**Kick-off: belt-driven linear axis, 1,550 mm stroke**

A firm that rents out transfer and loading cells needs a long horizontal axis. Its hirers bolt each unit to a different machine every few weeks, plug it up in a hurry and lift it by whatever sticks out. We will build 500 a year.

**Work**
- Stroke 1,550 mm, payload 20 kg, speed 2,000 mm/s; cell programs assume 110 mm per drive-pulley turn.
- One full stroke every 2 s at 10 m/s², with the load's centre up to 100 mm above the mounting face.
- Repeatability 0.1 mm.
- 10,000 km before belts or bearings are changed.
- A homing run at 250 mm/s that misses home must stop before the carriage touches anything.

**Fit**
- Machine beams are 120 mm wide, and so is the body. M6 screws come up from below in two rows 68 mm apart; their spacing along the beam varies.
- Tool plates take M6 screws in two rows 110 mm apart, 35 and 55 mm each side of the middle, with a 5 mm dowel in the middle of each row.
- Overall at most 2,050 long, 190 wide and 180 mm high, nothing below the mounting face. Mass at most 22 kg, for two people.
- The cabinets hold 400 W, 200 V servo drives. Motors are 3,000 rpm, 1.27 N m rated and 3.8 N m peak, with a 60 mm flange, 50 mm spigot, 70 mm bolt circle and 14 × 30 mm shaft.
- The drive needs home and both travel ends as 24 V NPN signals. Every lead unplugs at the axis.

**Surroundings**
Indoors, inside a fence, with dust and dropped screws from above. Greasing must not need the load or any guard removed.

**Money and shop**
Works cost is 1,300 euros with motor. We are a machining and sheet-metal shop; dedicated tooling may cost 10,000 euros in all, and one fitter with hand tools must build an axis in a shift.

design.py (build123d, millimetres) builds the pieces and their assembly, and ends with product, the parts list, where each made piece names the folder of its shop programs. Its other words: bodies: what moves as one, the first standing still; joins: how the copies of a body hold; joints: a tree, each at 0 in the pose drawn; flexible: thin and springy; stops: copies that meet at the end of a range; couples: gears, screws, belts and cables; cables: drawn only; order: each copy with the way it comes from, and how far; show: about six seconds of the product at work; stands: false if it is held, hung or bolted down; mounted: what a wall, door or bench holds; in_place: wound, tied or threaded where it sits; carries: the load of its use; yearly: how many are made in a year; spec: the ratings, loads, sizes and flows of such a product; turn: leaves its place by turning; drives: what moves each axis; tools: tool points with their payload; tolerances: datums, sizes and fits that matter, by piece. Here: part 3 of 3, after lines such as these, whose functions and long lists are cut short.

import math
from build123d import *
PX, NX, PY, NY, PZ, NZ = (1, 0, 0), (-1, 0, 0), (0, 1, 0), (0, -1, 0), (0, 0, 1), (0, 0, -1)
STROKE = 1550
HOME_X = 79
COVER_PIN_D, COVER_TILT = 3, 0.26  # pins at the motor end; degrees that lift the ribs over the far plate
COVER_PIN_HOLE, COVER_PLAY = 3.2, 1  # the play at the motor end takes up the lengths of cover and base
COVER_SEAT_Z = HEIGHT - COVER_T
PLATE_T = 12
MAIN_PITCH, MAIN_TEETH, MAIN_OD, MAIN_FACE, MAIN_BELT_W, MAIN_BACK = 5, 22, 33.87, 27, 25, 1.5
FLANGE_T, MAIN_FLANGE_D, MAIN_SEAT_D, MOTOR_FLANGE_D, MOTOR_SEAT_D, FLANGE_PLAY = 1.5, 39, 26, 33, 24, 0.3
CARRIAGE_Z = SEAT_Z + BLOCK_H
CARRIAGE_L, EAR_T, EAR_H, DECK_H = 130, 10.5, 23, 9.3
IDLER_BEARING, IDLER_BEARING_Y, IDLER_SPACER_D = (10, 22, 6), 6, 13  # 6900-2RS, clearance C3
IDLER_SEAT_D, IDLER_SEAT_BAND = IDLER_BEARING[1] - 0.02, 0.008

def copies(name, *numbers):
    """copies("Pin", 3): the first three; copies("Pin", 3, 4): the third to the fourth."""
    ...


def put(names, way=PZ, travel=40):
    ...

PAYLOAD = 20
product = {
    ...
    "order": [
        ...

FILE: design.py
        {"group": "carriage", "steps": [
            put("Carriage-1"), put(["Cover roller-1", "Roller hub-1"]), put("Roller axle-1", NY, 50), put(["Cover roller-2", "Roller hub-2"]), put("Roller axle-2", PY, 50),
            put(copies("Grease nipple", 2), NX, 10), put(copies("Grease nipple", 3, 4), PX, 10),
            put(["Grease plug-1", "Grease plug-3"], NY, 10), put(["Grease plug-2", "Grease plug-4"], PY, 10)]},
        put("@carriage"),
        put(copies("Block screw", 16)),
        put(copies("Slot nut", 4), NX, 110),
        put(copies("Slot nut", 5, 6), PX, 140),
        put(copies("Dowel", 2), NX, 15),
        put(copies("Dowel", 3, 4), PX, 15),
        {"group": "drive pulley", "steps": [put("Drive pulley-1"), put("Main flange-1", PY), put("Main flange-2", NY)]},
        {"group": "drive shaft", "steps": [put("Drive shaft-1"), put("Key-1", PX)]},
        {"group": "drive end", "steps": [
            put("Drive housing-1"), put("@drive pulley", PX, 60), put("@drive shaft", PY, 100), put("Shaft spacer-1", NY, 50),
            put(["Drive bearing inner-2", "Drive bearing outer-2"], NY, 50), put(["Drive bearing inner-1", "Drive bearing outer-1"], PY),
            put("Bearing cap-1", PY), put(copies("Cap screw", 4), PY), put("Bearing ring-1", NY), put(copies("Ring screw", 4), NY),
            put("Shaft spacer-2", NY), put("Key-2", PX), put(copies("Dowel", 5, 6), PX),
            put("Drive end plate-1", PX), put(copies("Housing screw", 4), PX), put(copies("Buffer", 2), PX), put(copies("Cover pin", 2), PX)]},
        put("@drive end", NX),
        put(copies("End screw", 4), NX, 90),
        put("Lead bush-1", NX, 10),
        {"group": "idler", "steps": [
            put("Idler pulley-1"), put("Main flange-3", PY), put("Main flange-4", NY),
            put("Circlip-1", PY), put(["Idler bearing inner-1", "Idler bearing outer-1"], NY), put("Idler spacer-1", NY),
            put(["Idler bearing inner-2", "Idler bearing outer-2"], NY), put("Circlip-2", NY), put("Idler collar-1", PY), put("Idler collar-2", NY)]},
        {"group": "tensioner", "steps": [put("Idler fork-1"), put("@idler", NX), put("Idler pin-1", NY, 60), put(copies("Pin set screw", 2))]},
        put("@tensioner"),
        {"group": "far end", "steps": [
            put("Idler end plate-1"), put(copies("Buffer post", 2), NX), put(copies("Post screw", 2), PX), put(copies("Buffer", 3, 4), NX)]},
        put("@far end", PX, 80),
        put(copies("End screw", 5, 8), PX),
        {"put": ["Main belt-1"], "in_place": "threaded"},  # pushed in along the base's channel; the pocket's round back turns it out over the pulley
        put(copies("Clamp plate", 2)),
        put(copies("Clamp screw", 8)),
        put(copies("Tension screw", 2), PX),
        put(copies("Fork washer", 2)),
        put(copies("Lock screw", 2)),
        put("Motor plate-1", NY),
        put(copies("Plate screw", 4), NY),
        {"group": "motor", "steps": [put(["Servo motor-1", "Motor shaft-1"]), put("Key-3", PX)]},
        put("@motor", PY),
        put(copies("Motor nut", 4), NY),
        put(copies("Motor screw", 4), PY, 140),
        {"group": "motor pulley", "steps": [put("Motor pulley-1"), put("Motor pulley flange-1", PY), put("Motor pulley flange-2", NY)]},
        put("@motor pulley", NY),
        put("Pulley set screw-1"),
        put("Key hole plug-1"),
        put("Large pulley-1", NY),
        put("End washer-1", NY),
        put("Shaft screw-1", NY),
        {"put": ["Side belt-1"], "in_place": "wound"},  # an endless belt, slipped over both pulleys with the motor slid down
        put("Sensor spacer-1", NY),
        put("Sensor-1", NY),
        put(copies("Sensor washer", 2), NY),
        put(copies("Home screw", 2), NY),
        put(copies("Limit bracket", 2), PY),
        put(copies("Slot screw", 4), PY),
        put(copies("Sensor", 2, 3), PY),
        put(copies("Sensor washer", 3, 6), PY),
        put(copies("Sensor screw", 4), PY),
        put(copies("Sensor plug", 3), NZ, 5),
        put("Home flag-1"),
        put(copies("Flag screw", 2), NY),
        put("Lock plate-1", NY),
        put(copies("Lock plate screw", 2), NY),
        put("Lock knob-1", NY),
        put("Limit flag-1"),
        put(copies("Flag screw", 3, 4), PY),
        {"group": "sockets", "steps": [
            put("Socket bracket-1"), put(["Power socket-1", "Encoder socket-1", "Sensor socket-1"], PX),
            put(["Power socket nut-1", *copies("Signal socket nut", 2)], NX)]},
        put("@sockets", PY),
        put(copies("Bracket screw", 2), PY),
        put("Earth washer-1", PY),
        put("Earth screw-1", PY),
        put("Slot strip-1", PY, 10),
        {"put": ["Top cover-1"], "turn": {"at": [COVER_PLAY - PLATE_T, 0, COVER_SEAT_Z], "axis": list(NY), "angle": COVER_TILT}, "path": [[10, 0, 0], [0, 0, 20]]},
        put(copies("Rib screw", 2), PX),
        put("Belt box-1", NY, 50),
        put(copies("Box screw", 2), NX),
        put(copies("Box screw", 3, 4), PX)],
    "show": [{"move": {"travel": STROKE}, "seconds": 1.8}, {"move": {"travel": 1000}, "seconds": 0.9}, {"move": {"travel": 500}, "seconds": 0.9},
             {"move": {"travel": 1200}, "seconds": 1}, {"move": {"travel": 0}, "seconds": 1.5}],
    "tolerances": {"Idler pulley": {"datums": [[MAIN_SEAT_D / 2 + 1, 0, MAIN_FACE / 2], [IDLER_SEAT_D / 2, 0, IDLER_BEARING_Y]],
                                    "features": [{"at": [0, 0, IDLER_BEARING_Y], "d": IDLER_SEAT_D, "size": [-IDLER_SEAT_BAND, IDLER_SEAT_BAND]}]}},
    "spec": {"grams": 19500,
             "size": [1860, 159, 162], "volts": 200, "watts": 400, "mates": [["Motor plate-1", "PCD 70"], ["Carriage-1", "M6"]],
             "loads": [{"on": "Carriage-1", "newtons": PAYLOAD * 10, "way": list(NZ), "at": [HOME_X, 0, CARRIAGE_Z + EAR_H]}]},
}
